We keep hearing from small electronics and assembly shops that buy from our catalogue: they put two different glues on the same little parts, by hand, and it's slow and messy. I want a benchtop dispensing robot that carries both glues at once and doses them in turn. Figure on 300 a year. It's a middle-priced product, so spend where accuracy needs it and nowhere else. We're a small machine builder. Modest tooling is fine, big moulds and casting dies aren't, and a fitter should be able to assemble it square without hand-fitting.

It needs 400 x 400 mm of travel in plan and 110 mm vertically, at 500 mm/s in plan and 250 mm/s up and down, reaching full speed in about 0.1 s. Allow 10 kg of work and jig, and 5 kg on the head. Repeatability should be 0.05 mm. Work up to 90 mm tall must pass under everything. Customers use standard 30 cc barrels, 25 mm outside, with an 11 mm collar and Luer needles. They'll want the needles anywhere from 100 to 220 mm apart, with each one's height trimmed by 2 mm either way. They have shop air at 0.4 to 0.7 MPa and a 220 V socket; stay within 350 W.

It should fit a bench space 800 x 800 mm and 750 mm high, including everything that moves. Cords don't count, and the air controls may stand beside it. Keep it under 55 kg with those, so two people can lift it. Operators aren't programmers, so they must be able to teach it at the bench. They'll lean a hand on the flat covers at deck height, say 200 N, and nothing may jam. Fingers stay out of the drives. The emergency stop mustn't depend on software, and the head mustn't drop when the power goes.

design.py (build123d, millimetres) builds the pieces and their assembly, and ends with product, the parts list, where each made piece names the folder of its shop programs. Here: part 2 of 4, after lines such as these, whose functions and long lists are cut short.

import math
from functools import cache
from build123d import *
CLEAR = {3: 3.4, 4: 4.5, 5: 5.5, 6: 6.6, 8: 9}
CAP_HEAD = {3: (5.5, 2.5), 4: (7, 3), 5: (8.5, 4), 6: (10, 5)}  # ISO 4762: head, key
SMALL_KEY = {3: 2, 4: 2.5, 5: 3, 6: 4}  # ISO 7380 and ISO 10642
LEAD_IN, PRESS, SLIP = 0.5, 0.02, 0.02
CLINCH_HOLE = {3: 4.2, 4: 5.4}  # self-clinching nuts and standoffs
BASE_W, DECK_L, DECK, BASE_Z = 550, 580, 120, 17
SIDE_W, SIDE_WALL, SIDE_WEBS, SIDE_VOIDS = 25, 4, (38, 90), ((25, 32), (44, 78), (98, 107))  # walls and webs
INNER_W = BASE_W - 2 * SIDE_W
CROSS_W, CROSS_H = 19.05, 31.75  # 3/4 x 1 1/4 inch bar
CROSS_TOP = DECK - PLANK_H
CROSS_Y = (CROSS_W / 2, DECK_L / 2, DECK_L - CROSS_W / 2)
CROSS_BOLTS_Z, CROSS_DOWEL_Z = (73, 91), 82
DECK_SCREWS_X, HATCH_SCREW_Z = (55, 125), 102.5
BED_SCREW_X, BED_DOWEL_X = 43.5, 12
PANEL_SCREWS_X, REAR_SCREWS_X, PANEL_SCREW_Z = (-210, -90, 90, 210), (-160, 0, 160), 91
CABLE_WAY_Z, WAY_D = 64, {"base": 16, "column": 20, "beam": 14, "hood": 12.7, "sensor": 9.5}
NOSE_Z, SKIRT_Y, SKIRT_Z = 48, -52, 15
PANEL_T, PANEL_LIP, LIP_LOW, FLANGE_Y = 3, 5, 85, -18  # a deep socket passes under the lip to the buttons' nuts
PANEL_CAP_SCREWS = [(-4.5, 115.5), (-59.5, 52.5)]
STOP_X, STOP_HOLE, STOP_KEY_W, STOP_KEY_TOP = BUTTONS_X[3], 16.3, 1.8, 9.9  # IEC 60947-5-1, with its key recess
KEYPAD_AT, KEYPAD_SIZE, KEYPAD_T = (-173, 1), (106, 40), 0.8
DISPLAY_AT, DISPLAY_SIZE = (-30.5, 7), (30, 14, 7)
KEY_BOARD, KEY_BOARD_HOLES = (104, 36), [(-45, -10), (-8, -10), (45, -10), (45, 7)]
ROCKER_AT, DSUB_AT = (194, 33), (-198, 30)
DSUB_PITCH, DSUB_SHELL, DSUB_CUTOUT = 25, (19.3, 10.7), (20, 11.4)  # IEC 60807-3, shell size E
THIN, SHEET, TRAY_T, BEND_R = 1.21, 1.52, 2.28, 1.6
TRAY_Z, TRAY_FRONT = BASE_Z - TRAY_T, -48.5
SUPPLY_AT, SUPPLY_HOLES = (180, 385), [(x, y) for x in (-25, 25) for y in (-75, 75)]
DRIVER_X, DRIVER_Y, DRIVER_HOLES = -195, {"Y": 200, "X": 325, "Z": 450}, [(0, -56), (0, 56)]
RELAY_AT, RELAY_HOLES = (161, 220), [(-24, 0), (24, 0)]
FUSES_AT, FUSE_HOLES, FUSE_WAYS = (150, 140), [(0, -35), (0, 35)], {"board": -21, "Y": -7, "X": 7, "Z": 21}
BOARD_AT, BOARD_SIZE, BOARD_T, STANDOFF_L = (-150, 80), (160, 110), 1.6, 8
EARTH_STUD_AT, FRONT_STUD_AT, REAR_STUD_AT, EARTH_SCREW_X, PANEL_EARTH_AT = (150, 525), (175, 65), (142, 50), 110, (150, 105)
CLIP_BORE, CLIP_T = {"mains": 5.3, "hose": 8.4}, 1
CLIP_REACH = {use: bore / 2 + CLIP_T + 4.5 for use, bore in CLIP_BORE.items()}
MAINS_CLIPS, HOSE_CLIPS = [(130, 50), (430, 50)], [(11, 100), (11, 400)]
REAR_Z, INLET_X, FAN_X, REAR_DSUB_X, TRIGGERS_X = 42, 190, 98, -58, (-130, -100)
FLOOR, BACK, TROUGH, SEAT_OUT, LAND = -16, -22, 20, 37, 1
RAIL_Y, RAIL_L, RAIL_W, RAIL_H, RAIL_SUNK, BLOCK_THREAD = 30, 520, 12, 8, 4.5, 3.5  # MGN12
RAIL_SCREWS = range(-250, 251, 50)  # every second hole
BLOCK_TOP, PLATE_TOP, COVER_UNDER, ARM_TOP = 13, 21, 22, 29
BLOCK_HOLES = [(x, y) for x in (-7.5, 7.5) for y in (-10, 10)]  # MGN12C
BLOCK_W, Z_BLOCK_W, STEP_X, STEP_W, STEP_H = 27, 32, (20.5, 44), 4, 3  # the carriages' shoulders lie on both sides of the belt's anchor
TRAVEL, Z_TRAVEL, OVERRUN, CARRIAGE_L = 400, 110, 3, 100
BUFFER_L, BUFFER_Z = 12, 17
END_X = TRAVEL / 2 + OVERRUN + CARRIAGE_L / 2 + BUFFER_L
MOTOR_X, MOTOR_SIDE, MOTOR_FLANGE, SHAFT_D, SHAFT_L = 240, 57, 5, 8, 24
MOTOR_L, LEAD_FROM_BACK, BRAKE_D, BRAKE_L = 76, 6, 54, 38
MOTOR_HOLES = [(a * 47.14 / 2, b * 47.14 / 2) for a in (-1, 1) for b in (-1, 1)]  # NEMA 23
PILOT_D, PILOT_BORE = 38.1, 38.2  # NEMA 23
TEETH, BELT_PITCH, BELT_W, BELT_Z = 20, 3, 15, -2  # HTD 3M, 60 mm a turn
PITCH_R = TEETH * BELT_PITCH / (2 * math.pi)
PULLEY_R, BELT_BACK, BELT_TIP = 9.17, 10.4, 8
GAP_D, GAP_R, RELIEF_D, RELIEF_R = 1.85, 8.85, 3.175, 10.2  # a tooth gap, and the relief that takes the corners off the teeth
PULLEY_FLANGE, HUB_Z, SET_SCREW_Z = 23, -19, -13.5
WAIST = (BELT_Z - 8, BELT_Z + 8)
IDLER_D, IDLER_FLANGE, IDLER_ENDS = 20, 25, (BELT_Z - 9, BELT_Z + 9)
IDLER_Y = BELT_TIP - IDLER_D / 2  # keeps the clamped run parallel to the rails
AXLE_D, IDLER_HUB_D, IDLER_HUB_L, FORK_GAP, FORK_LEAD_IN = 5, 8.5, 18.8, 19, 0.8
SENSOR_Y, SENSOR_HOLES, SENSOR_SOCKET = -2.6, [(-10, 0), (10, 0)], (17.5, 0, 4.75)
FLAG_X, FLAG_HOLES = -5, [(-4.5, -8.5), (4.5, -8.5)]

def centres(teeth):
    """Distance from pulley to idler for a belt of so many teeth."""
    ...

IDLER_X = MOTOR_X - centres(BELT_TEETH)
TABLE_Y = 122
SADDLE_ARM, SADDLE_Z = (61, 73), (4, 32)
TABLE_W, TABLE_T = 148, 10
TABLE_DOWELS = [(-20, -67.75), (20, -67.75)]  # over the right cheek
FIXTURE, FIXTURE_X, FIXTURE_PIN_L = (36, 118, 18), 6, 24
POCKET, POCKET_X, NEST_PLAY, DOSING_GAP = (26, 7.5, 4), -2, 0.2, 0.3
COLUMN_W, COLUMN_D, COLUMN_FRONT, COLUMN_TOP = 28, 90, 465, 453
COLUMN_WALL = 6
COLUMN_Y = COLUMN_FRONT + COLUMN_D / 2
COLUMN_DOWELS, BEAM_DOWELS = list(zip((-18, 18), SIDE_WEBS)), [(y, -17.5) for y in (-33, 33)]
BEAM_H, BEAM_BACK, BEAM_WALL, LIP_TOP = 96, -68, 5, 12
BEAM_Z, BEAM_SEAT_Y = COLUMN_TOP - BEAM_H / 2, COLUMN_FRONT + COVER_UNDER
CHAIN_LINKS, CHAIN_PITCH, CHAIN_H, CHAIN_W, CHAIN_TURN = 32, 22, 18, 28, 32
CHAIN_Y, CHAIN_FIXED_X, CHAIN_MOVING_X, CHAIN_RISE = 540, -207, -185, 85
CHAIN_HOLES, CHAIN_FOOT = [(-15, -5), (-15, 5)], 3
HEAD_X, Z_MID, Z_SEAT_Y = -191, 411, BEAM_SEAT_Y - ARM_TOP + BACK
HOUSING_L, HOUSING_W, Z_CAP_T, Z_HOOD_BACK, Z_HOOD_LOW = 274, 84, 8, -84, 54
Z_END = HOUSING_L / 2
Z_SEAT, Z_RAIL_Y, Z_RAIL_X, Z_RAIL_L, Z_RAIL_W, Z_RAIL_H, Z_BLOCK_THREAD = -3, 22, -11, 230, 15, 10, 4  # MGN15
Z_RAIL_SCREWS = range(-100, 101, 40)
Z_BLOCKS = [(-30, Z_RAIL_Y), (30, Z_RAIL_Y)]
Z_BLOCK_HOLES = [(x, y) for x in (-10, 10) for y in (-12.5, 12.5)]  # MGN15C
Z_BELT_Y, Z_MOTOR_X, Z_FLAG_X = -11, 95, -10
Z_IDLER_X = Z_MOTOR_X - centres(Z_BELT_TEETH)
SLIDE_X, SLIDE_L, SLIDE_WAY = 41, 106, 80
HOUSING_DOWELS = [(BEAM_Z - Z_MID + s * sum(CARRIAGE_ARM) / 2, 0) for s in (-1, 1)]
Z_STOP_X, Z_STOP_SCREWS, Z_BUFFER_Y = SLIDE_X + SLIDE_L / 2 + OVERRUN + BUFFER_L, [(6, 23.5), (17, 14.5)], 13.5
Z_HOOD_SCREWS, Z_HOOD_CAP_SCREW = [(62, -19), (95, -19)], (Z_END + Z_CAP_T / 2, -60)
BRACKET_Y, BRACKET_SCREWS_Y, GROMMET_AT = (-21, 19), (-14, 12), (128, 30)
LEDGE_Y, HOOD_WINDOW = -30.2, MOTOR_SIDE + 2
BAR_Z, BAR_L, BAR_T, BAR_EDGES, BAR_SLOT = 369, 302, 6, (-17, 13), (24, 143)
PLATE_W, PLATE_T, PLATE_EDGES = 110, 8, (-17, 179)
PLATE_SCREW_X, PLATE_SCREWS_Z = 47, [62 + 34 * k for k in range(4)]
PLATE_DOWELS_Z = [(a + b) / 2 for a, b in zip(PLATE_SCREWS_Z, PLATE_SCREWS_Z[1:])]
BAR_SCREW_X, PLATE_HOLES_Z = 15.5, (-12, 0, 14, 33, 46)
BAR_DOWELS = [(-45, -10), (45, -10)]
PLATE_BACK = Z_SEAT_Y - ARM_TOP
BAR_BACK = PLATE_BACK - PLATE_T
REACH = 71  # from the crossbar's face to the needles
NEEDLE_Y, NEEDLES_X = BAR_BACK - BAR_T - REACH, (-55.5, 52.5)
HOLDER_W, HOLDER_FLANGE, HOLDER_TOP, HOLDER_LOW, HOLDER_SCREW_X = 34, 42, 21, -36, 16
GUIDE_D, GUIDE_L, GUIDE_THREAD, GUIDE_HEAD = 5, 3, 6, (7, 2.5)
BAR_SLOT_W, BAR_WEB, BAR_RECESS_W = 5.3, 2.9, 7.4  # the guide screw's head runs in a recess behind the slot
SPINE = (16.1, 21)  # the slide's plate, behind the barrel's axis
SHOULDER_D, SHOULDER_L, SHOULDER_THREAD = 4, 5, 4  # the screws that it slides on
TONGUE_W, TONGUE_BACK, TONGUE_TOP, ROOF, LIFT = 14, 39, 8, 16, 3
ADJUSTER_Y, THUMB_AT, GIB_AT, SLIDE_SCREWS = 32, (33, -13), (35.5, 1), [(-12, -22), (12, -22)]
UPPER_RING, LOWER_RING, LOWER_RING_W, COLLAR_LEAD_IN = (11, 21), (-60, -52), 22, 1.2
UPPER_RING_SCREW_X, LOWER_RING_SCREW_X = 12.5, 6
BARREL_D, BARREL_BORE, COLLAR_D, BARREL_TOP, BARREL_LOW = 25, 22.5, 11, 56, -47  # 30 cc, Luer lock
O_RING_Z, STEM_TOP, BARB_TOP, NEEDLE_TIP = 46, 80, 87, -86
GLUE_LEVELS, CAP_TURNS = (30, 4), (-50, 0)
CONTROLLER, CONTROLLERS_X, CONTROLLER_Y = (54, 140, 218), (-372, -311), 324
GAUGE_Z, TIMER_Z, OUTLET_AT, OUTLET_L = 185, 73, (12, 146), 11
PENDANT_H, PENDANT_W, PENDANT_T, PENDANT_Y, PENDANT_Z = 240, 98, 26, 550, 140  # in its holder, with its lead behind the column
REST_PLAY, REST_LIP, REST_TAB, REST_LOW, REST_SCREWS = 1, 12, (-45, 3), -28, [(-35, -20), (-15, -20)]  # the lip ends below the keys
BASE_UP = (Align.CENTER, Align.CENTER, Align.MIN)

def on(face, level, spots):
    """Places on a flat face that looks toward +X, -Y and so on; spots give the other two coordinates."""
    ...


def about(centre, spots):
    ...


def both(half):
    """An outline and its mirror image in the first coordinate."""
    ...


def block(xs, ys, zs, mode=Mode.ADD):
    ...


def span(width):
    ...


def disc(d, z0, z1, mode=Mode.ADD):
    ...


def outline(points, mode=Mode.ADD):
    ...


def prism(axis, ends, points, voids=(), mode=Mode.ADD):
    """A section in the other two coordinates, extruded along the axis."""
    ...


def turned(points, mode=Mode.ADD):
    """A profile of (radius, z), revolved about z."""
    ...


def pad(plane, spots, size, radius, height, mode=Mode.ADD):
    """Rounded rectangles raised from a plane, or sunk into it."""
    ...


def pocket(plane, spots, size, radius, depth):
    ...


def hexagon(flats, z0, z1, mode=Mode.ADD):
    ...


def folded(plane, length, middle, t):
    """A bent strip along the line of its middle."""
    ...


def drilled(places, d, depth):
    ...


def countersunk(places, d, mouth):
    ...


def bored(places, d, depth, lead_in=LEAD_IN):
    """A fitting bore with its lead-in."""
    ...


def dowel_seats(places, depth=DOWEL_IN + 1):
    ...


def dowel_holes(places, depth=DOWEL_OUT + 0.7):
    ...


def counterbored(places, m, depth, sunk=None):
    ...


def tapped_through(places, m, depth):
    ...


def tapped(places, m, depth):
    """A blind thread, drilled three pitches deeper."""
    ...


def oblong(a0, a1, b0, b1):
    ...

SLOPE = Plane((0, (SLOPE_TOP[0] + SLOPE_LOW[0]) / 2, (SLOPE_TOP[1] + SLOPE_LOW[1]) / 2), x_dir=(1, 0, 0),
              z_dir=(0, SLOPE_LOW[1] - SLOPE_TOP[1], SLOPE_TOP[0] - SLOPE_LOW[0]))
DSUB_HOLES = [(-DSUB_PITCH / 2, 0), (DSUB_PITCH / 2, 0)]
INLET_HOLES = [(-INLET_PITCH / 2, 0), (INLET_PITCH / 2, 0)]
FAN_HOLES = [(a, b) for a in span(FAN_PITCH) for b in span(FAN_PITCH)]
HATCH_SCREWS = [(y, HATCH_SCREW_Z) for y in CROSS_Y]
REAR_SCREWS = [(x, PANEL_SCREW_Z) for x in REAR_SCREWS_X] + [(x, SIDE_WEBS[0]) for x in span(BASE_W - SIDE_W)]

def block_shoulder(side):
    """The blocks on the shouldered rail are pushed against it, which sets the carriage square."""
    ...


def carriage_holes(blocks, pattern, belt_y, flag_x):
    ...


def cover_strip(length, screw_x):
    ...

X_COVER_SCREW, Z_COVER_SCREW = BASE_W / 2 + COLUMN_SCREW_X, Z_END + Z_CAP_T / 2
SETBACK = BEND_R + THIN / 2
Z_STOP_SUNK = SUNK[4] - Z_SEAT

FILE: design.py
def make_z_stop():
    with BuildPart() as p:
        block((0, 23), (Z_BELT_Y + TROUGH, Z_RAIL_Y + Z_RAIL_W / 2), (Z_SEAT, PLATE_TOP))
        counterbored(on("+Z", PLATE_TOP, Z_STOP_SCREWS), 4, PLATE_TOP - Z_SEAT, Z_STOP_SUNK)
        tapped(on("-X", 0, [(Z_BUFFER_Y, BUFFER_Z)]), 3, 8)
    return p.part


def on_slide_arms(heights):
    """Heights from the crossbar's slots."""
    return on("+Z", ARM_TOP, [(BAR_Z + z - Z_MID - SLIDE_X, s * PLATE_SCREW_X) for z in heights for s in (-1, 1)])


def make_z_slide():
    with BuildPart() as p:
        block(span(SLIDE_L), span(PLATE_W), (BLOCK_TOP, ARM_TOP))
        block(span(SLIDE_L), span(SLIDE_WAY), (PLATE_TOP, ARM_TOP), Mode.SUBTRACT)
        block_shoulder(Z_RAIL_Y - Z_BLOCK_W / 2)
        carriage_holes(Z_BLOCKS, Z_BLOCK_HOLES, Z_BELT_Y, Z_FLAG_X)
        tapped_through(on_slide_arms(PLATE_SCREWS_Z[:2]), 5, ARM_TOP - BLOCK_TOP)
        dowel_seats(on_slide_arms(PLATE_DOWELS_Z[:1]))
    return p.part


def make_z_cover():
    return cover_strip(HOUSING_L + 2 * Z_CAP_T, Z_COVER_SCREW)


Z_HOOD_LINE = both([((HOUSING_W + THIN) / 2, -13.5), ((HOUSING_W + THIN) / 2, Z_HOOD_BACK - THIN / 2)])
Z_HOOD_FLOOR = [(Z_HOOD_LOW + 10, Z_HOOD_BACK - THIN / 2), (Z_HOOD_LOW, Z_HOOD_BACK - THIN / 2), (Z_HOOD_LOW, BACK - 0.5)]


def make_z_motor_cover():
    """The motor's tail, with its brake and sockets, stands out of the back between the two runs of the chain."""
    half = (HOUSING_W + THIN) / 2
    with BuildPart() as p:
        folded(Plane.YZ.offset(Z_HOOD_LOW + SETBACK), Z_END + Z_CAP_T - Z_HOOD_LOW - SETBACK, Z_HOOD_LINE, THIN)
        folded(Plane.XZ.offset(SETBACK - half), 2 * (half - SETBACK), Z_HOOD_FLOOR, THIN)
        block([Z_MOTOR_X + x for x in span(HOOD_WINDOW)], (-half - THIN, Z_BELT_Y + HOOD_WINDOW / 2), (Z_HOOD_BACK - THIN, Z_HOOD_BACK + BEND_R + 1), Mode.SUBTRACT)
        drilled(on("+Y", half + THIN, Z_HOOD_SCREWS + [Z_HOOD_CAP_SCREW]), CLEAR[3] + 0.4, 2 * (half + THIN))
        drilled(on("+Z", Z_HOOD_BACK, [(Z_COVER_SCREW, y) for y in BRACKET_SCREWS_Y]), CLEAR[3] + 0.4, THIN)
        drilled(on("+Z", Z_HOOD_BACK, [GROMMET_AT]), WAY_D["hood"], THIN)
    return p.part


SHELF_X = COLUMN_TOP + CHAIN_RISE - Z_MID
BRACKET_BACK = Z_HOOD_BACK - THIN - SHEET
BRACKET_LINE = [(Z_END + Z_CAP_T, BRACKET_BACK + SHEET / 2), (SHELF_X - SHEET / 2, BRACKET_BACK + SHEET / 2), (SHELF_X - SHEET / 2, Z_SEAT_Y - CHAIN_Y - CHAIN_W / 2)]
SHELF_HOLES = [(HEAD_X - CHAIN_MOVING_X - x, Z_SEAT_Y - CHAIN_Y - y) for x, y in CHAIN_HOLES]


def make_chain_bracket():
    with BuildPart() as p:
        folded(Plane.XZ.offset(-BRACKET_Y[1]), BRACKET_Y[1] - BRACKET_Y[0], BRACKET_LINE, SHEET)
        drilled(on("-Z", BRACKET_BACK, [(Z_COVER_SCREW, y) for y in BRACKET_SCREWS_Y]), CLEAR[3], SHEET)
        drilled(on("+X", SHELF_X, SHELF_HOLES), CLINCH_HOLE[3], SHEET)
    return p.part


# ---- Head
def make_z_plate():
    """Hung by its spare counterbores, it brings the needles 34 or 68 lower, for work that lies flat on the table."""
    with BuildPart() as p:
        block(span(PLATE_W), (-PLATE_T, 0), PLATE_EDGES)
        counterbored(on("-Y", -PLATE_T, [(s * PLATE_SCREW_X, z) for s in (-1, 1) for z in PLATE_SCREWS_Z]), 5, PLATE_T)
        spots = [(s * BAR_SCREW_X, z) for s in (-1, 1) for z in PLATE_HOLES_Z] + [(s * 30.5, PLATE_SCREWS_Z[0]) for s in (-1, 1)]
        tapped_through(on("-Y", -PLATE_T, spots), 5, PLATE_T)
        dowel_holes(on("+Y", 0, [(s * PLATE_SCREW_X, z) for s in (-1, 1) for z in PLATE_DOWELS_Z]))
        dowel_seats(on("-Y", -PLATE_T, BAR_DOWELS), PLATE_T)
    return p.part


def make_crossbar():
    slots, length = [(x, 0) for x in span(sum(BAR_SLOT))], BAR_SLOT[1] - BAR_SLOT[0]
    with BuildPart() as p:
        block(span(BAR_L), (-BAR_T, 0), BAR_EDGES)
        pocket(Plane.XZ.offset(BAR_T), slots, (length, BAR_SLOT_W), BAR_SLOT_W / 2, BAR_T)
        pad(Plane.XZ, slots, (length + BAR_RECESS_W - BAR_SLOT_W, BAR_RECESS_W), BAR_RECESS_W / 2, BAR_T - BAR_WEB, Mode.SUBTRACT)
        tapped_through(on("-Y", -BAR_T, [(s * BAR_SLOT[0], PLATE_HOLES_Z[0]) for s in (-1, 1)]), 3, BAR_T)
        drilled(on("-Y", -BAR_T, [(s * BAR_SCREW_X, z) for s in (-1, 1) for z in PLATE_HOLES_Z[:2]]), CLEAR[5], BAR_T)
        dowel_holes(on("+Y", 0, BAR_DOWELS), BAR_T)
    return p.part


def make_holder_base():
    """Straddles the crossbar, and guides the slide in an upright groove. The origin is on the syringe's axis.

    The outer of its two screws clamps it; the inner is a guide that keeps it from cocking when it is pushed along.
    """
    with BuildPart() as p:
        block(span(HOLDER_FLANGE), (REACH - 16, REACH + 2), (-HOLDER_TOP, HOLDER_TOP))
        block(span(HOLDER_W), (SPINE[1], REACH - 16), (HOLDER_LOW, HOLDER_TOP))
        block(span(HOLDER_FLANGE), (REACH, REACH + 2), (BAR_EDGES[0] - 0.1, BAR_EDGES[1] + 0.1), Mode.SUBTRACT)
        pocket(Plane.XZ.offset(-SPINE[1]), [(0, ROOF - 30)], (TONGUE_W + 0.1, 60), 3.5, TONGUE_BACK + 0.5 - SPINE[1])
        tapped(on("+Y", REACH, [(-HOLDER_SCREW_X, 0), (HOLDER_SCREW_X, 0)]), 4, 11)
        tapped(on("-Y", SPINE[1], SLIDE_SCREWS), 3, 7)
        drilled(on("+Z", HOLDER_TOP, [(0, ADJUSTER_Y)]), 3.2, HOLDER_TOP - ROOF)
        tapped_through(on("+X", HOLDER_W / 2, [THUMB_AT]), 4, HOLDER_W)
        tapped_through(on("+X", HOLDER_W / 2, [GIB_AT]), 3, HOLDER_W / 2)
    return p.part


UPPER_RING_SCREWS = [(s * UPPER_RING_SCREW_X, sum(UPPER_RING) / 2) for s in (-1, 1)]
LOWER_RING_SCREWS = [(s * LOWER_RING_SCREW_X, sum(LOWER_RING) / 2) for s in (-1, 1)]


def make_holder_slide():
    thick = SPINE[1] - SPINE[0]
    ring_screws = on("+Y", SPINE[1], UPPER_RING_SCREWS + LOWER_RING_SCREWS)
    with BuildPart() as p:
        prism("Y", SPINE, both([(LOWER_RING_W / 2, LOWER_RING[0]), (HOLDER_W / 2, HOLDER_LOW), (HOLDER_W / 2, HOLDER_TOP)]))
        block(span(TONGUE_W), (SPINE[1], TONGUE_BACK), (HOLDER_LOW, TONGUE_TOP))
        pocket(Plane.XZ.offset(-SPINE[0]), SLIDE_SCREWS, (SHOULDER_D + 0.2, SHOULDER_D + 2 * LIFT), SHOULDER_D, thick)
        drilled(ring_screws, CLEAR[3], thick)
        countersunk(ring_screws, CLEAR[3], 6.9)
        tapped(on("+Z", TONGUE_TOP, [(0, ADJUSTER_Y)]), 3, 12)
    return p.part


def ring(width, front, corner, bore, heights, screws, lead_in=LEAD_IN):
    with BuildPart() as p:
        block(span(width), (-front, SPINE[0]), heights)
        chamfer(p.edges().filter_by(Axis.Z).group_by(Axis.Y)[0], corner)
        bored(on("+Z", heights[1], [(0, 0)]), bore + 0.2, heights[1] - heights[0], lead_in)
        tapped_through(on("-Y", -front, [(0, sum(heights) / 2)]), 4, front)
        tapped(on("+Y", SPINE[0], screws), 3, 6)
    return p.part


def make_upper_ring():
    return ring(HOLDER_W, 18.5, 10, BARREL_D, UPPER_RING, UPPER_RING_SCREWS)


def make_lower_ring():
    return ring(LOWER_RING_W, 13, 5, COLLAR_D, LOWER_RING, LOWER_RING_SCREWS, COLLAR_LEAD_IN)


# ---- Standard parts
def shank(m, length):
    return [(0, -length), (0.38 * m, -length), (m / 2, 0.12 * m - length)]


@cache
def cap_screw(m, length):
    head, key = CAP_HEAD[m]
    with BuildPart() as p:
        turned(shank(m, length) + [(m / 2, 0), (head / 2, 0), (head / 2, 0.9 * m), (0.45 * head, m), (0, m)])
        hexagon(key, 0.45 * m, m, Mode.SUBTRACT)
    return p.part


@cache
def button_screw(m, length):
    with BuildPart() as p:
        turned(shank(m, length) + [(m / 2, 0), (0.95 * m, 0), (0.95 * m, 0.08 * m), (0.86 * m, 0.22 * m), (0.66 * m, 0.41 * m), (0.42 * m, 0.55 * m), (0, 0.55 * m)])
        hexagon(SMALL_KEY[m], 0.15 * m, m, Mode.SUBTRACT)
    return p.part


@cache
def flat_screw(m, length):
    with BuildPart() as p:
        turned(shank(m, length) + [(m / 2, -0.62 * m), (1.12 * m, 0), (0, 0)])
        hexagon(SMALL_KEY[m], -0.44 * m, 0, Mode.SUBTRACT)
    return p.part


@cache
def pan_screw(m, length):
    with BuildPart() as p:
        turned(shank(m, length) + [(m / 2, 0), (m, 0), (m, 0.35 * m), (0.85 * m, 0.62 * m), (0.55 * m, 0.78 * m), (0, 0.78 * m)])
        with PolarLocations(0, 2, angular_range=180):
            block(span(m), span(0.22 * m), (0.3 * m, m), Mode.SUBTRACT)
    return p.part


@cache
def set_screw(m, length):
    with BuildPart() as p:
        turned(shank(m, length) + [(m / 2, 0), (0, 0)])
        hexagon(m / 2, -m / 2, 0, Mode.SUBTRACT)
    return p.part


@cache
def thumb_screw(m, length, collar, head):
    """collar, head: diameter and height."""
    with BuildPart() as p:
        turned(shank(m, length) + [(m / 2, 0), (collar[0] / 2, 0), (collar[0] / 2, collar[1]), (0, collar[1])])
        disc(head[0], collar[1], collar[1] + head[1])
        with PolarLocations(head[0] / 2, 18):
            disc(head[0] / 14, collar[1], collar[1] + head[1], Mode.SUBTRACT)
    return p.part


def make_shoulder_screw():
    with BuildPart() as p:
        turned(shank(3, SHOULDER_THREAD) + [(1.5, 0), (SHOULDER_D / 2, 0), (SHOULDER_D / 2, SHOULDER_L), (0, SHOULDER_L)])
        disc(6, SHOULDER_L, SHOULDER_L + 3)
        hexagon(2, SHOULDER_L + 1, SHOULDER_L + 3, Mode.SUBTRACT)
    return p.part


def make_guide_screw():
    with BuildPart() as p:
        turned(shank(4, GUIDE_THREAD) + [(2, 0), (GUIDE_D / 2, 0), (GUIDE_D / 2, GUIDE_L), (0, GUIDE_L)])
        disc(GUIDE_HEAD[0], GUIDE_L, GUIDE_L + GUIDE_HEAD[1])
        hexagon(2.5, GUIDE_L + 0.5, GUIDE_L + GUIDE_HEAD[1], Mode.SUBTRACT)
    return p.part


JACK_D, JACK_PITCH, JACK_H, JACK_L = 2.85, 0.635, 5, 13.5  # 4-40 UNC


def make_jack_post():
    with BuildPart() as p:
        turned(shank(3, 6) + [(1.5, 0), (0, 0)])
        hexagon(5, 0, JACK_H)
        disc(JACK_D, 0.5, JACK_H, Mode.SUBTRACT)
    return p.part


def cable_clip(use):
    """The screw is at the origin, and the loop lies toward -x."""
    r, reach = CLIP_BORE[use] / 2, CLIP_REACH[use]
    with BuildPart() as p:
        with BuildSketch(Plane.XZ):
            outline(oblong(-reach, 5, 0, 2 * CLIP_T))
            with Locations((-reach, r + CLIP_T)):
                Circle(r + CLIP_T)
                Circle(r, mode=Mode.SUBTRACT)
        extrude(amount=5, both=True)
        disc(CLEAR[4], 0, 2 * CLIP_T, Mode.SUBTRACT)
    return p.part


@cache
def nut(m, flats, height):
    with BuildPart() as p:
        hexagon(flats, 0, height)
        disc(m, 0, height, Mode.SUBTRACT)
    return p.part


def clinch_nut(m, outside, height):
    with BuildPart() as p:
        turned([(m / 2, -0.9), (CLINCH_HOLE[m] / 2, -0.9), (CLINCH_HOLE[m] / 2, 0), (outside / 2, 0), (outside / 2, height), (m / 2, height)])
    return p.part


@cache
def sleeve(bore, outside, height):
    """Washers, standoffs and hubs."""
    with BuildPart() as p:
        disc(outside, 0, height)
        disc(bore, 0, height, Mode.SUBTRACT)
    return p.part


@cache
def pin(d, length):
    with BuildPart() as p:
        disc(d, 0, length)
        chamfer(p.edges().filter_by(GeomType.CIRCLE), d / 10)
    return p.part


# ---- Bought motion parts
def rail(length, width, height, holes):
    with BuildPart() as p:
        half, race = width / 2, height - 2.6
        prism("X", span(length), both([(half, 0), (half, race - 1.2), (half - 1, race), (half, race + 1.2), (half, height)]))
        counterbored(on("+Z", height, [(x, 0) for x in holes]), 3, height, RAIL_SUNK)
    return p.part


def guide_block(size, under, rail_size, holes, thread):
    (length, width, top), half, race = size, rail_size[0] / 2 + 0.05, rail_size[1] - 2.6
    with BuildPart() as p:
        block(span(length - 12), span(width), (under, top))
        block(span(length), span(width - 0.6), (under, top - 0.4))  # end caps and wipers
        way = [(half, 0), (half, race - 1.2), (half - 1, race), (half, race + 1.2), (half, rail_size[1] + 0.05)]
        prism("X", span(length), both(way), mode=Mode.SUBTRACT)
        drilled(on("+Z", top, holes), 3, thread)
    return p.part


def make_rail():
    return rail(RAIL_L, RAIL_W, RAIL_H, range(RAIL_SCREWS[0], RAIL_SCREWS[-1] + 1, 25))


def make_guide_block():
    return guide_block((34.7, BLOCK_W, 13), 3, (RAIL_W, RAIL_H), BLOCK_HOLES, BLOCK_THREAD)


def make_z_rail():
    return rail(Z_RAIL_L, Z_RAIL_W, Z_RAIL_H, Z_RAIL_SCREWS)


def make_z_guide_block():
    return guide_block((42.1, Z_BLOCK_W, 16), 4, (Z_RAIL_W, Z_RAIL_H), Z_BLOCK_HOLES, Z_BLOCK_THREAD)


MOTOR_SOCKET, BRAKE_SOCKET = (-MOTOR_SIDE / 2 - 1, 0, LEAD_FROM_BACK - MOTOR_L), (-BRAKE_D / 2 - 1, 0, -LEAD_FROM_BACK - MOTOR_L)


@cache
def make_motor():
    """NEMA 23 stepper: the flange's face is z = 0, and the socket for its lead looks toward -x."""
    with BuildPart() as p:
        pad(Plane.XY, [(0, 0)], (MOTOR_SIDE - 0.6, MOTOR_SIDE - 0.6), 4, -MOTOR_L)
        pad(Plane.XY, [(0, 0)], (MOTOR_SIDE, MOTOR_SIDE), 4, -12)
        pad(Plane.XY.offset(-MOTOR_L), [(0, 0)], (MOTOR_SIDE, MOTOR_SIDE), 4, 18)
        pocket(Plane.XY.offset(-MOTOR_FLANGE), [(a, b) for a in span(MOTOR_SIDE) for b in span(MOTOR_SIDE)], (19, 19), 4.5, MOTOR_L)
        disc(PILOT_D, 0, 1.6)
        block((MOTOR_SOCKET[0], 0), (-5, 5), [MOTOR_SOCKET[2] + z for z in span(8)])
        drilled(on("+Z", 0, MOTOR_HOLES), 5, MOTOR_FLANGE)
        disc(SHAFT_D + 0.08, 4 - MOTOR_L, 2, Mode.SUBTRACT)
    return p.part


def make_z_motor():
    """The same motor, with a spring-applied brake on its back."""
    motor, r, end = make_motor(), BRAKE_D / 2, -MOTOR_L - BRAKE_L
    with BuildPart() as p:
        add(motor)
        turned([(0, -MOTOR_L), (r, -MOTOR_L), (r, end + 2), (r - 2, end), (0, end)])
        block((BRAKE_SOCKET[0], 0), (-3.5, 3.5), [BRAKE_SOCKET[2] + z for z in span(6)])
    return p.part


SHAFT_FLAT = SHAFT_D / 2 - 0.5


def make_motor_shaft():
    with BuildPart() as p:
        disc(SHAFT_D - 0.01, 4.1 - MOTOR_L, SHAFT_L)
        chamfer(p.edges().sort_by(Axis.Z)[-1], LEAD_IN)
        with PolarLocations(0, 2, angular_range=180):
            block((SHAFT_FLAT, SHAFT_D), span(SHAFT_D), (4, SHAFT_L), Mode.SUBTRACT)
    return p.part


def make_pulley():
    hub, top = PULLEY_FLANGE / 2, WAIST[1] + 1.5
    with BuildPart() as p:
        turned([(0, HUB_Z), (hub, HUB_Z), (hub, WAIST[0]), (PULLEY_R, WAIST[0]), (PULLEY_R, WAIST[1]), (hub, WAIST[1]), (hub, top), (0, top)])
        bored(on("-Z", HUB_Z, [(0, 0)]), SHAFT_D, top - HUB_Z)
        for d, r in ((GAP_D, GAP_R), (RELIEF_D, RELIEF_R)):
            with PolarLocations(r, TEETH):
                disc(d, *WAIST, Mode.SUBTRACT)
        tapped_through(on("+X", hub, [(0, SET_SCREW_Z)]) + on("+Y", hub, [(0, SET_SCREW_Z)]), 4, hub - 2)
    return p.part


def make_idler():
    bore, rim, (low, top) = IDLER_HUB_D / 2 + 0.03, IDLER_FLANGE / 2, IDLER_ENDS
    with BuildPart() as p:
        turned([(bore, low), (rim, low), (rim, WAIST[0]), (IDLER_D / 2, WAIST[0]), (IDLER_D / 2, WAIST[1]), (rim, WAIST[1]), (rim, top), (bore, top)])
    return p.part


def make_belt(teeth, clamp_x):
    """About the pulley's axis."""
    run, idler_r = centres(teeth), PITCH_R - IDLER_Y
    idler, skew = Vector(-run, IDLER_Y), 2 * math.degrees(math.atan2(-IDLER_Y, run))
    wrap, idler_wrap = math.radians(180 - skew) * PITCH_R, math.radians(180 + skew) * idler_r

    def along(s):
        """The pitch line, s after it has met the pulley; y points outward."""
        if s < wrap + run:
            return Rot(0, 0, -math.degrees(min(s, wrap) / PITCH_R)) * Pos(max(s - wrap, 0), PITCH_R)
        s -= wrap + run
        return Pos(idler) * Rot(0, 0, skew - 180 - math.degrees(min(s, idler_wrap) / idler_r)) * Pos(max(s - idler_wrap, 0), idler_r)

    whole = wrap + idler_wrap + 2 * run
    spot = lambda s, r: (along(s % whole) * Pos(0, r - PITCH_R)).position
    middles = [clamp_x + (k + 0.5) * whole / teeth for k in range(teeth)]
    tips = [[spot(s - 0.85, PULLEY_R + 0.02), spot(s, BELT_TIP), spot(s + 0.85, PULLEY_R + 0.02)] for s in middles]
    inside = Wire([e for a, b in zip(tips, tips[1:] + tips[:1]) for e in (Edge.make_three_point_arc(*a), Edge.make_line(a[2], b[0]))])
    with BuildPart() as p:
        with BuildSketch(Plane.XY.offset(BELT_Z - BELT_W / 2)):
            with BuildLine():
                near = ThreePointArc(*[spot(k * wrap / 2, BELT_BACK) for k in range(3)])
                far = ThreePointArc(*[spot(wrap + run + k * idler_wrap / 2, BELT_BACK) for k in range(3)])
                Line(near @ 1, far @ 0)
                Line(far @ 1, near @ 0)
            make_face()
            add(Face(inside), mode=Mode.SUBTRACT)
        extrude(amount=BELT_W, dir=(0, 0, 1))
    return p.part


def make_home_sensor():
    """Its lead has a JST GH plug, 5 x 4.2, which passes the grommet."""
    mouth, _, height = SENSOR_SOCKET
    with BuildPart() as p:
        block((-14, 14), (-5.5, 5.5), (0, 2.5))
        block((13, mouth), (-3.5, 3.5), (0, height + 2.7))
        pocket(Plane.YZ.offset(mouth), [(0, height)], (5.2, 4.3), 0.3, 3.5)
        block((-3.5, 3.5), (-5.5, 5.5), (0, 14))
        block((-3.5, 3.5), (-2, 2), (6, 14), Mode.SUBTRACT)
        drilled(on("+Z", 2.5, SENSOR_HOLES), 3.2, 2.5)
    return p.part


def make_buffer():
    with BuildPart() as p:
        turned(shank(3, 6) + [(1.5, 0), (4, 0), (4, BUFFER_L - 1), (3, BUFFER_L), (0, BUFFER_L)])
    return p.part


def make_foot():
    with BuildPart() as p:
        turned(shank(8, 12) + [(4, 0), (22, 0), (22, 4), (18, TRAY_Z), (0, TRAY_Z)])
    return p.part


CHEEK, PIVOT_D = 2, 5
OUTER_CHEEK, INNER_CHEEK = CHAIN_W / 2 - CHEEK, CHAIN_W / 2 - 2 * CHEEK - 0.2


def outer_cheek(length):
    """With the eye at x = 0."""
    with BuildSketch(Plane.XZ.offset(OUTER_CHEEK)) as cheek:
        Circle(CHAIN_H / 2)
        outline(oblong(0, length, *span(CHAIN_H)))
        Circle(PIVOT_D / 2, mode=Mode.SUBTRACT)
        with Locations((CHAIN_PITCH, 0)):
            Circle(CHAIN_H / 2 + 0.5, mode=Mode.SUBTRACT)
    extrude(cheek.sketch, amount=CHEEK)


def inner_cheek(start, stud_x):
    with BuildSketch(Plane.XZ.offset(INNER_CHEEK)) as cheek:
        outline(oblong(start, stud_x, *span(CHAIN_H - 0.6)))
        with Locations((stud_x, 0)):
            Circle(CHAIN_H / 2 - 0.3)
        if stud_x:
            Circle(CHAIN_H / 2 + 0.2, mode=Mode.SUBTRACT)
    extrude(cheek.sketch, amount=CHEEK)
    with Locations(*on("-Y", -INNER_CHEEK, [(stud_x, 0)])):
        Cylinder(PIVOT_D / 2 - 0.1, CHAIN_W / 2 - INNER_CHEEK, align=BASE_UP)


def make_chain_link():
    with BuildPart() as p:
        outer_cheek(CHAIN_PITCH)
        inner_cheek(0, CHAIN_PITCH)
        block((9.5, CHAIN_PITCH - 9.5), (-OUTER_CHEEK, -INNER_CHEEK), span(CHAIN_H - 0.6))
        mirror(about=Plane.XZ)
        for s in (-1, 1):
            block((6.5, CHAIN_PITCH - 5), span(2 * INNER_CHEEK), (s * (CHAIN_H / 2 - 2.8), s * (CHAIN_H / 2 - 0.3)))
    return p.part


def chain_foot(width):
    block((-20, -9.5), span(width), (-CHAIN_H / 2, CHAIN_FOOT - CHAIN_H / 2))
    drilled(on("-Z", -CHAIN_H / 2, CHAIN_HOLES), CLEAR[3], CHAIN_FOOT)


def make_chain_fixed_end():
    with BuildPart() as p:
        inner_cheek(-20, 0)
        mirror(about=Plane.XZ)
        chain_foot(2 * (INNER_CHEEK + CHEEK))
    return p.part


def make_chain_moving_end():
    with BuildPart() as p:
        outer_cheek(-20)
        mirror(about=Plane.XZ)
        chain_foot(CHAIN_W)
    return p.part


def grommet(hole, wall):
    r, bore, rim = hole / 2, hole / 2 - 1.2, hole / 2 + 1
    with BuildPart() as p:
        turned([(bore, 1.5), (rim, 1.5), (rim, 0), (r, 0), (r, -wall), (rim, -wall), (rim, -wall - 1.5), (bore, -wall - 1.5)])
    return p.part


# ---- Syringes, about their axis
def make_barrel():
    r, bore, neck = BARREL_D / 2, BARREL_BORE / 2, LOWER_RING[1]
    with BuildPart() as p:
        pad(Plane.XY.offset(BARREL_TOP), [(0, 0)], (44, 28), 12, -2.5)
        disc(BARREL_BORE, 0, BARREL_TOP, Mode.SUBTRACT)
        turned([(bore, BARREL_TOP), (r, BARREL_TOP), (r, BARREL_LOW + 2), (r - 1.5, BARREL_LOW - 1.5), (7, neck), (COLLAR_D / 2, neck),
                (COLLAR_D / 2, neck - 8.6), (COLLAR_D / 2 - 0.4, neck - 9), (4, neck - 9), (4, neck - 2), (2, neck - 2), (2, neck - 11), (1, neck - 11), (1, neck + 1), (bore, BARREL_LOW + 1)])
    return p.part


def make_glue(level):
    with BuildPart() as p:
        turned([(0, LOWER_RING[1] + 1), (1, LOWER_RING[1] + 1), (BARREL_BORE / 2, BARREL_LOW + 1), (BARREL_BORE / 2, level), (0, level)])
    return p.part


def make_piston():
    with BuildPart() as p:
        disc(BARREL_BORE, 0, 11)
        disc(BARREL_BORE - 2.5, 1.5, 11, Mode.SUBTRACT)
    return p.part


def make_air_cap():
    top = BARREL_TOP
    with BuildPart() as p:
        hook = [(23, top), (23, top - 2.6), (16, top - 2.6), (16, top - 8), (25.5, top - 10.5), (27, top + 3)]
        prism("Y", (-7, 7), both(hook))
        prism("Y", (-1.5, 1.5), both([(26, top + 3), (4, top + 9)]))
        turned([(0, O_RING_Z - 3.5), (10.3, O_RING_Z - 3.5), (11, O_RING_Z - 2.8), (11, O_RING_Z - 1.3), (9.5, O_RING_Z - 1.3), (9.5, O_RING_Z + 1.3),
                (11, O_RING_Z + 1.3), (11, top + 2), (5, top + 4), (4.5, top + 11), (2.2, top + 13), (2.2, STEM_TOP - 7), (2.8, STEM_TOP - 7),
                (2.2, STEM_TOP - 3), (2.8, STEM_TOP - 3), (2.2, STEM_TOP), (0, STEM_TOP)])
        turned([(0, STEM_TOP), (1.4, STEM_TOP), (1.4, BARB_TOP - 3), (1.7, BARB_TOP - 3), (1.25, BARB_TOP), (0, BARB_TOP)])  # barb for 4 x 2.5 hose
        disc(1.6, O_RING_Z - 4, BARB_TOP, Mode.SUBTRACT)
    return p.part


def make_o_ring():
    with BuildPart() as p:
        Torus(10.5, 1)
    return p.part


HUB_END = NEEDLE_TIP + 13


def make_needle_hub():
    top = LOWER_RING[1] - 4
    with BuildPart() as p:
        turned([(2, top), (3.8, top), (3.8, top - 1), (3, top - 1), (3, top - 12), (1.4, HUB_END), (0.45, HUB_END), (0.45, HUB_END + 4), (2, top - 9)])  # Luer
    return p.part


def make_needle():
    with BuildPart() as p:
        disc(0.9, NEEDLE_TIP, HUB_END + 4)
        disc(0.6, NEEDLE_TIP, HUB_END + 4, Mode.SUBTRACT)
    return p.part


def make_workpiece():
    with BuildPart() as p:
        pad(Plane.XY, [(0, 0)], (POCKET[0] - NEST_PLAY, POCKET[1] - NEST_PLAY), 2, POCKET[2] - 0.5)
        disc(6, 0, POCKET[2] + 2)
        disc(3.5, POCKET[2], POCKET[2] + 2, Mode.SUBTRACT)
    return p.part

# ---- Bought electrics. Panel parts: the panel's face is z = 0, and the body lies below
def make_button():
    with BuildPart() as p:
        turned([(0, -30), (7, -30), (7, -20), (9.5, -20), (9.5, 0), (11, 0), (11, 0.6), (9, 2), (7.4, 2), (7.4, 1), (7, 1), (7, 2.2), (0, 2.4)])
    return p.part


def make_stop_button():
    with BuildPart() as p:
        turned([(0, -32), (7, -32), (7, -14), (8, -14), (8, 0), (11, 0), (11, 5), (8, 5), (8, 9), (15, 10), (15, 16), (13.5, 18.5), (8, 20), (0, 20.5)])
        pad(Plane.XY, [(0, STOP_KEY_TOP / 2)], (STOP_KEY_W - 0.2, STOP_KEY_TOP - 0.4), STOP_KEY_W, -2)
        with PolarLocations(15.3, 20):
            disc(1.6, 9, 19, Mode.SUBTRACT)
    return p.part


def make_keypad():
    keys = [(1.5, 9), (27.5, 9), (14.5, 3), (1.5, -3), (27.5, -3), (14.5, -8.5), (41, 3), (41, -8.5)]
    face = Plane.XY.offset(KEYPAD_T)
    with BuildPart() as p:
        pad(Plane.XY, [(0, 0)], KEYPAD_SIZE, 2, KEYPAD_T)
        pad(face, keys, (10, 8), 2, 1.2)
        pad(face, [(x, -8) for x in (-42, -31, -20)], (8.5, 8.5), 2, 1.2)
        pocket(face, [DISPLAY_AT], (DISPLAY_SIZE[0], 12), 0.5, KEYPAD_T)
        with Locations((41, 11.5)):
            disc(2.5, 0, KEYPAD_T + 0.4)
    return p.part


def make_display():
    face = Plane.XY.offset(DISPLAY_SIZE[2])
    with BuildPart() as p:
        Box(*DISPLAY_SIZE, align=BASE_UP)
        for x in (-10, 0, 10):
            pocket(face, [(x, y) for y in (-4.4, 0, 4.4)], (4, 1), 0.5, 0.2)
            pocket(face, [(x + a, b) for a in (-2.7, 2.7) for b in (-2.2, 2.2)], (1, 3.4), 0.5, 0.2)
    return p.part


def make_power_switch():
    with BuildPart() as p:
        pad(Plane.XY, [(0, 0)], (32, 25), 1.5, 2)
        pad(Plane.XY, [(0, 0)], (27.8, 21.8), 2, -20)
        prism("Y", (-9, 9), [(-12, 2), (12, 2), (12, 7), (0, 4), (-12, 3)])
        prism("Y", (-4, 4), both([(14.5, -PANEL_T), (13.8, -PANEL_T - 6)]))  # catches
        with GridLocations(12, 10, 2, 2):
            block((-0.4, 0.4), (-2.4, 2.4), (-27, -20))
    return p.part


def make_dsub_socket():
    with BuildPart() as p:
        pad(Plane.XY, [(0, 0)], (31, 12.5), 1, 1)
        pad(Plane.XY, [(0, 0)], DSUB_SHELL, 2.5, -8)
        prism("Z", (1, 7), both([(7, -4), (8.2, 4)]))
        drilled(on("+Z", 7, [(2.77 * k, 1.42) for k in range(-2, 3)] + [(2.77 * (k + 0.5), -1.42) for k in range(-2, 2)]), 1.1, 5)
        drilled(on("+Z", 1, DSUB_HOLES), 3.2, 1)
    return p.part


PLUG_EARS = (1 + JACK_H, 16)


def make_dsub_plug():
    with BuildPart() as p:
        prism("Y", (-7.5, 7.5), both([(16, PLUG_EARS[0]), (16, PLUG_EARS[1]), (9, PLUG_EARS[1]), (8, 32), (4, 42)]))
        prism("Z", (1.5, PLUG_EARS[0]), both([(7.6, -4.6), (8.9, 4.6)]))
        prism("Z", (1.5, 7), both([(7.05, -4.05), (8.25, 4.05)]), mode=Mode.SUBTRACT)
        drilled(on("+Z", PLUG_EARS[1], DSUB_HOLES), 3.1, PLUG_EARS[1])
    return p.part


def make_mains_inlet():
    with BuildPart() as p:
        pad(Plane.XY, [(0, 0)], (49, 36), 6, 3)
        pad(Plane.XY, [(0, 0)], (28, 32), 2, -40)
        prism("Z", (-13, 3), both([(12.2, -4), (12.2, 7), (7, 12.5)]), mode=Mode.SUBTRACT)  # IEC 60320 C14
        with Locations((-7, 2), (7, 2), (0, 6)):
            block((-1, 1), (-2, 2), (-13, 0))
        pocket(Plane.XY.offset(3), [(0, -10.5)], (22, 7), 1, 0.6)  # fuse drawer
        drilled(on("+Z", 3, INLET_HOLES), CLEAR[3], 3)
    return p.part


def make_fan():
    with BuildPart() as p:
        pad(Plane.XY, [(0, 0)], (40, 40), 3, 10)
        disc(38, 0, 10, Mode.SUBTRACT)
        disc(20, 0.5, 10)
        with Locations((0, 0, 5)), PolarLocations(14.3, 7):
            Box(10.4, 8, 0.8, rotation=(50, 0, 0))
        drilled(on("+Z", 10, FAN_HOLES), 3.1, 10)
    return p.part


def make_trigger_socket():
    with BuildPart() as p:
        turned([(0, -13), (4, -13), (4, -8), (6, -8), (6, 0), (7.5, 0), (7.5, 2), (5.5, 2), (5.5, 8), (0, 8)])  # GX12
    return p.part


def make_trigger_plug():
    with BuildPart() as p:
        turned([(0, 8), (5.5, 8), (5.5, 3), (7.5, 3), (7.5, 11), (5.5, 12), (5.5, 26), (3.5, 31), (0, 31)])
    return p.part


SUPPLY_SIZE = (115, 215, 30)
SUPPLY_WAYS = {name: 38 - 9.5 * k for k, name in enumerate(("L", "N", "PE", "-", "- 2", "- 3", "+", "+ 2", "+ 3"))}


def make_power_supply():
    front = -SUPPLY_SIZE[1] / 2
    with BuildPart() as p:
        Box(*SUPPLY_SIZE, align=BASE_UP)
        block(span(SUPPLY_SIZE[0] - 3), (front, front + 16), (18, 30), Mode.SUBTRACT)
        pocket(Plane.XY.offset(18), [(x, front + 7) for x in SUPPLY_WAYS.values()], (8, 10), 1, 3)
        pocket(Plane.XY.offset(30), [(x, 55) for x in range(-24, 25, 8)], (4, 50), 2, 2)
        drilled(on("-Z", 0, SUPPLY_HOLES), 4, 5)
    return p.part


DRIVER_WAYS, DRIVER_EDGE = {"signal": -30, "power": 10, "motor": 32}, 46


def make_stepper_driver():
    with BuildPart() as p:
        block((-38, 38), (-59, 59), (0, 4))
        block((-38, 38), (-50, 50), (4, 34))
        block((38, DRIVER_EDGE), (-45, -15), (8, 22))
        block((38, DRIVER_EDGE), (3, 44), (8, 22))
        pocket(Plane.XY.offset(34), [(-15, y) for y in range(-36, 37, 8)], (30, 3), 1.5, 1.5)
        pocket(Plane.XY.offset(4), [(x, y + math.copysign(2, y)) for x, y in DRIVER_HOLES], (CLEAR[4], CLEAR[4] + 4), CLEAR[4], 4)
    return p.part


def make_power_relay():
    with BuildPart() as p:
        pad(Plane.XY, [(0, 0)], (58, 14), 3, 4)
        block((-17, 17), (-14, 14), (0, 28))
        drilled(on("+Z", 4, RELAY_HOLES), CLEAR[4], 4)
    return p.part


FUSE_HOLDER_W = 32


def make_fuse_holder():
    with BuildPart() as p:
        pad(Plane.XY, [(0, 0)], (16, 80), 3, 4)
        block(span(FUSE_HOLDER_W), span(58), (0, 20))
        pad(Plane.XY.offset(20), [(0, y) for y in FUSE_WAYS.values()], (19, 5), 1, 10)  # ISO 8820-3 blade fuses
        drilled(on("+Z", 4, FUSE_HOLES), CLEAR[4], 4)
    return p.part


def make_earth_lug():
    with BuildPart() as p:
        disc(8, 0, 0.8)
        block((0, 9), (-2, 2), (0, 0.8))
        block((9, 15), (-2, 2), (0, 3.5))
        disc(4.3, 0, 0.8, Mode.SUBTRACT)
    return p.part


def make_mains_plug():
    with BuildPart() as p:
        prism("Z", (0, 20), both([(5, 0), (7, 12), (17, 22), (17, 36)]))
        for x, z in ((-7, 6), (7, 6), (0, 15)):
            block((x - 0.75, x + 0.75), (36, 54), (z - 3, z + 3))
    return p.part


def make_air_tee():
    with BuildPart() as p:
        prism("Z", (0, 13), both([(13, 0), (13, 16), (6.5, 24), (6.5, 40)]))
        fillet(p.edges().filter_by(Axis.Y), 4)
        drilled(on("+Y", 40, [(0, 6.5)]), 6, 16)
    return p.part


# ---- Air controller, bought complete: its face is y = 0, and it stands on z = 0
def make_controller_case():
    width, depth, height = CONTROLLER
    with BuildPart() as p:
        block(span(width - 2), (1.5, depth - 1), (0, height - 1))
        for z in (0, height - 4):
            pad(Plane.XY.offset(z), [(0, depth / 2 - 1)], (width, depth + 2), 2, 4)
        pocket(Plane.XY.offset(height), [(0, depth / 2 - 1)], (width - 7, depth - 6), 1, 0.8)
        pad(Plane.YZ.offset(width / 2 - 1), [(y, z) for y in (22, 118) for z in (25, 193)], (18, 18), 2, 3)  # feet for lying flat
        with Locations(*on("+X", width / 2 - 1, [(55, 205), (55, 168), (55, 125)])):
            Cylinder(3, 1.6, align=BASE_UP)
    return p.part


def make_controller_face():
    with BuildPart() as p:
        block(span(CONTROLLER[0] - 2), (0, 1.5), (4, CONTROLLER[2] - 4))
        with Locations(*on("-Y", 0, [(0, TIMER_Z)])), PolarLocations(11, 11, start_angle=-60, angular_range=300, endpoint=True):
            block((-1, 1), (-0.3, 0.3), (-0.3, 0), Mode.SUBTRACT)
    return p.part


def make_gauge_bezel():
    with BuildPart() as p:
        turned([(19, 0), (22, 0), (22, 3), (20.5, 5), (19, 5)])
    return p.part


def make_gauge_dial():
    with BuildPart() as p:
        disc(38, 0, 2)
        with PolarLocations(15.5, 21, start_angle=-45, angular_range=270, endpoint=True):
            block((-1.5, 1.5), (-0.25, 0.25), (1.7, 2), Mode.SUBTRACT)
    return p.part


def make_gauge_pointer():
    with BuildPart() as p:
        prism("Z", (2, 2.8), both([(0.3, -15), (1.3, 8)]))
        disc(4.5, 2, 3.4)
    return p.part


def make_knob(d, height, flutes):
    with BuildPart() as p:
        turned([(0, 0), (0.56 * d, 0), (0.56 * d, 0.2 * height), (d / 2, 0.25 * height), (d / 2, height - 1), (d / 2 - 1, height), (0, height)])
        with PolarLocations(d / 2 + 0.3, flutes):
            disc(2, 0.4 * height, height, Mode.SUBTRACT)
    return p.part


def make_outlet_fitting():
    with BuildPart() as p:
        hexagon(12, 0, 5)
        disc(11, 5, OUTLET_L)
        disc(4, 2, OUTLET_L, Mode.SUBTRACT)
    return p.part


def make_rocker_frame():
    with BuildPart() as p:
        pad(Plane.XY, [(0, 0)], (30, 14), 1, 2)
        pocket(Plane.XY.offset(2), [(0, 0)], (22, 10), 0.5, 1)
    return p.part


def make_rocker():
    with BuildPart() as p:
        prism("Y", (-4.5, 4.5), [(-10.5, 1), (10.5, 1), (10.5, 6), (0, 3.5), (-10.5, 3)])
    return p.part


# ---- Pendant, bought complete: its back is y = 0, and its lower end z = 0
PENDANT_FACE = Plane.XZ.offset(PENDANT_T)
SCREEN_AT, SCREEN_SIZE, KEYS_AT, KEYS_SIZE = [(0, 192)], (118, 72), [(0, 72)], (82, 130)


def make_pendant_shell():
    with BuildPart() as p:
        with BuildSketch(Plane.XZ) as shape:
            outline(both([(49, 0), (49, 135), (70, 147), (70, PENDANT_H)]))
            fillet(shape.vertices(), 10)
        extrude(amount=PENDANT_T)
        fillet(p.faces().sort_by(Axis.Y)[0].edges(), 3)
        pocket(PENDANT_FACE, SCREEN_AT, (SCREEN_SIZE[0] + 4, SCREEN_SIZE[1] + 4), 3, 2.5)
        pocket(PENDANT_FACE, KEYS_AT, (KEYS_SIZE[0] + 1, KEYS_SIZE[1] + 1), 2, 1)
        pocket(PENDANT_FACE, [(-37, 233.5)], (38, 4.5), 0.5, 0.8)  # recess for the nameplate
        pad(Plane.XZ.offset(5), [(x, z) for x in (-49, 49) for z in range(30, 105, 6)], (2.4, 3), 1, PENDANT_T - 9)  # grip ribs
    return p.part


def make_pendant_screen():
    with BuildPart() as p:
        pad(PENDANT_FACE.offset(-2.5), SCREEN_AT, SCREEN_SIZE, 1.5, 1)
    return p.part


def make_pendant_keypad():
    jog = [(-27, 119), (-27, 109), (-27, 99), (-9, 119), (-9, 105), (8, 112), (8, 99), (25, 119), (25, 105)]
    grid = [(15 * c, 18 + 11 * r) for c in range(-2, 3) for r in range(7) if (c, r) not in ((2, 1), (2, 2))]
    with BuildPart() as p:
        pad(PENDANT_FACE.offset(-1), KEYS_AT, KEYS_SIZE, 1.5, 0.8)
        pad(PENDANT_FACE.offset(-1), jog + grid, (12.5, 8), 2.5, 2.8)
        pad(PENDANT_FACE.offset(-1), [(30, 40)], (12.5, 7), 2.5, 2.8)
        pad(PENDANT_FACE.offset(-1), [(30, 29.5)], (12.5, 11), 2.5, 2.8)
        with Locations(*on("-Y", 1 - PENDANT_T, [(-36, 132), (-27, 132)])):
            Cylinder(1.2, 1.4, align=BASE_UP)  # lamps
    return p.part


# ---- Places
def stage(origin, along, up, at, belt_y, motor_x, idler_x, flag_x, home):
    """The frames of one belt stage, with its carriage at the given place."""
    bed = Plane(origin, x_dir=along, z_dir=up).location
    line, ratio = bed * Pos(0, belt_y), 360 / (TEETH * BELT_PITCH)
    return {"bed": bed, "along": along, "up": up, "across": tuple(Vector(up).cross(Vector(along))), "ratio": -ratio,
            "carriage": bed * Pos(at, 0), "anchor": line * Pos(at, 0), "flag": line * Pos(at + flag_x, SENSOR_Y),
            "sensor": line * Pos(home + flag_x, SENSOR_Y, FLOOR), "motor": line * Pos(motor_x, 0), "idler": line * Pos(idler_x, IDLER_Y),
            "pulley": line * Pos(motor_x, 0) * Rot(0, 0, -ratio * ((at + BELT_PITCH / 2 - motor_x) % BELT_PITCH))}


SADDLE_X = TABLE_Y - DECK_L / 2
SY = stage((0, DECK_L / 2, DECK), (0, 1, 0), (0, 0, 1), SADDLE_X, 0, MOTOR_X, IDLER_X, FLAG_X, -TRAVEL / 2)
SX = stage((0, BEAM_SEAT_Y, BEAM_Z), (1, 0, 0), (0, -1, 0), HEAD_X, 0, MOTOR_X, IDLER_X, FLAG_X, -TRAVEL / 2)
SZ = stage((HEAD_X, Z_SEAT_Y, Z_MID), (0, 0, 1), (0, -1, 0), SLIDE_X, Z_BELT_Y, Z_MOTOR_X, Z_IDLER_X, Z_FLAG_X, SLIDE_X)
STAGES = {"Y": SY, "X": SX, "Z": SZ}
Y_BED, X_BED, Z_BED = SY["bed"], SX["bed"], SZ["bed"]
Y_ENDS, X_ENDS = ([bed * Rot(0, 0, a) * Pos(-END_X, 0) for a in (0, 180)] for bed in (Y_BED, X_BED))
TABLE = SY["carriage"] * Pos(0, 0, SADDLE_Z[1])
FIXTURE_AT = TABLE * Pos(FIXTURE_X, 0, TABLE_T)
PLATE, BAR = Pos(HEAD_X, PLATE_BACK, BAR_Z), Pos(HEAD_X, BAR_BACK, BAR_Z)
HOLDERS = [Pos(HEAD_X + x, NEEDLE_Y, BAR_Z) for x in NEEDLES_X]
SYRINGES = [place * Rot(0, 0, a) for place, a in zip(HOLDERS, CAP_TURNS)]
COLUMN_TOPS = [Pos(s * BASE_W / 2, COLUMN_Y, COLUMN_TOP) * Rot(0, 0, a) for s, a in ((-1, 180), (1, 0))]
KEYPAD = SLOPE.location * Pos(*KEYPAD_AT)
REAR_Y, BOARD_Z = DECK_L + SHEET, TRAY_Z + STANDOFF_L
CONTROLLERS = [Pos(x, CONTROLLER_Y, 0) for x in CONTROLLERS_X]
PENDANT_HOLDER = Pos(BASE_W / 2 + COLUMN_W, PENDANT_Y, PENDANT_Z)
PENDANT = PENDANT_HOLDER * Pos(REST_PLAY / 2, 0) * Rot(0, 0, 90)
GROMMETS = {way: (WAY_D[way], wall) for way, wall in {"base": SIDE_WALL, "column": COLUMN_WALL, "beam": BEAM_WALL, "hood": THIN, "sensor": FLOOR - BACK}.items()}
CLIPS = {"mains": [place * Rot(0, 0, 90) for place in on("-X", INNER_W / 2, MAINS_CLIPS)],
         "hose": on("+Y", COLUMN_FRONT + COLUMN_D, [(-BASE_W / 2 - x, z) for x, z in HOSE_CLIPS])}

# The inlet's earth lies lowest on the tray's stud, under a nut of its own
LUG_T, SERRATED_T, NUT_H = 0.8, 0.5, 3.2
EARTH_LUGS = [Pos(*EARTH_STUD_AT, BASE_Z),
              *[Pos(*EARTH_STUD_AT, BASE_Z + SERRATED_T + NUT_H + LUG_T * k) * Rot(0, 0, a) for k, a in enumerate((180, 90, 135), 1)],
              on("-Y", DECK_L - CROSS_W, [(EARTH_SCREW_X, PANEL_SCREW_Z)])[0],
              on("-Y", DECK_L, [REAR_STUD_AT])[0] * Rot(0, 0, -90),
              Pos(*FRONT_STUD_AT, BASE_Z) * Rot(0, 0, -90),
              on("+Y", 0, [PANEL_EARTH_AT])[0]]
EARTH_NUTS, EARTH_SCREWS = ([EARTH_LUGS[k] * Pos(0, 0, LUG_T + SERRATED_T) for k in lugs] for lugs in ((0, 3, 5, 6), (4, 7)))


def chain_turns(shift):
    """The drag chain's angle at each pivot from the fixed end, with the carriage shifted along the beam."""
    r = CHAIN_RISE / 2

    def spot(s):
        a = min(max(s - straight, 0) / r, math.pi)
        return (min(s, straight) + r * math.sin(a) - max(s - straight - math.pi * r, 0), r - r * math.cos(a))

    straight = 0
    for _ in range(6):
        pivots, s = [(0, 0)], 0
        while len(pivots) <= CHAIN_LINKS:
            for _ in range(5):
                s += CHAIN_PITCH - math.dist(spot(s), pivots[-1])
            pivots.append(spot(s))
        straight += (CHAIN_MOVING_X + shift - CHAIN_FIXED_X - pivots[-1][0]) / 2
    headings = [0] + [math.degrees(math.atan2(abs(b[1] - a[1]), b[0] - a[0])) for a, b in zip(pivots, pivots[1:])]
    return [b - a for a, b in zip(headings, headings[1:])]


CHAIN_TURNS, CHAIN_START = chain_turns(0), Pos(CHAIN_FIXED_X, CHAIN_Y, COLUMN_TOP + CHAIN_H / 2)
LINKS = [CHAIN_START]
for _turn in CHAIN_TURNS[1:]:
    LINKS.append(LINKS[-1] * Pos(CHAIN_PITCH, 0) * Rot(0, -_turn, 0))


def at(frames, face, level, spots):
    return [f * place for f in (frames if isinstance(frames, list) else [frames]) for place in on(face, level, spots)]


# The dowels that keep the three axes square, by the piece that goes onto them
DOWELS = {
    "left side": on("-X", -INNER_W / 2, [(y, CROSS_DOWEL_Z) for y in CROSS_Y]),
    "right side": on("+X", INNER_W / 2, [(y, CROSS_DOWEL_Z) for y in CROSS_Y]),
    "Y bed": on("+Z", CROSS_TOP, [(BED_DOWEL_X, y) for y in CROSS_Y[::2]]),
    "left column": on("-X", -BASE_W / 2, about((COLUMN_Y, 0), COLUMN_DOWELS)),
    "right column": on("+X", BASE_W / 2, about((COLUMN_Y, 0), COLUMN_DOWELS)),
    "beam, left": at(X_BED, "-X", -BASE_W / 2, BEAM_DOWELS),
    "beam, right": at(X_BED, "+X", BASE_W / 2, BEAM_DOWELS),
    "Z housing": at(Z_BED, "+Z", BACK, HOUSING_DOWELS),
    "Z plate": [SZ["carriage"] * place for place in on_slide_arms(PLATE_DOWELS_Z[:1])],
    "crossbar": at(PLATE, "-Y", -PLATE_T, BAR_DOWELS),
    "right cheek": at(TABLE, "-Z", 0, TABLE_DOWELS),
}

# Every screw by what it holds: its piece, and its places
FIXINGS = {
    "left side": ("Cap screw M6x16", on("-X", -INNER_W / 2 - SIDE_WALL, [(y, z) for y in CROSS_Y for z in CROSS_BOLTS_Z])),
    "right side": ("Cap screw M6x16", on("+X", INNER_W / 2 + SIDE_WALL, [(y, z) for y in CROSS_Y for z in CROSS_BOLTS_Z])),
    "deck": ("Cap screw M5x40", on("-Z", CROSS_TOP - CROSS_H, [(s * x, y) for s in (-1, 1) for x in DECK_SCREWS_X for y in CROSS_Y])),
    "left hatch": ("Button screw M4x35", on("-X", -BASE_W / 2, HATCH_SCREWS)),
    "right hatch": ("Button screw M4x35", on("+X", BASE_W / 2, HATCH_SCREWS)),
    "Y bed": ("Cap screw M5x16", on("+Z", DECK + FLOOR, [(s * BED_SCREW_X, y) for s in (-1, 1) for y in CROSS_Y])),
    "front panel": ("Cap screw M4x25", on("+Y", CROSS_W, [(x, PANEL_SCREW_Z) for x in PANEL_SCREWS_X])),
    "left cap": ("Button screw M3x8", on("-X", -BASE_W / 2 - SHEET, PANEL_CAP_SCREWS)),
    "right cap": ("Button screw M3x8", on("+X", BASE_W / 2 + SHEET, PANEL_CAP_SCREWS)),
    "keypad board": ("Button screw M3x6", at(KEYPAD, "-Z", -STANDOFF_L - BOARD_T, KEY_BOARD_HOLES)),
    "front port": ("Jack post", on("-Y", SKIRT_Y - 1, about(DSUB_AT, DSUB_HOLES))),
    "rear panel": ("Button screw M4x10", on("+Y", REAR_Y, REAR_SCREWS)),
    "rear port": ("Jack post", on("+Y", REAR_Y + 1, about((REAR_DSUB_X, REAR_Z), DSUB_HOLES))),
    "pendant plug": ("Jack screw", on("+Y", REAR_Y + PLUG_EARS[1], about((REAR_DSUB_X, REAR_Z), DSUB_HOLES))),
    "inlet": ("Button screw M3x8", on("+Y", REAR_Y + 3, about((INLET_X, REAR_Z), INLET_HOLES))),
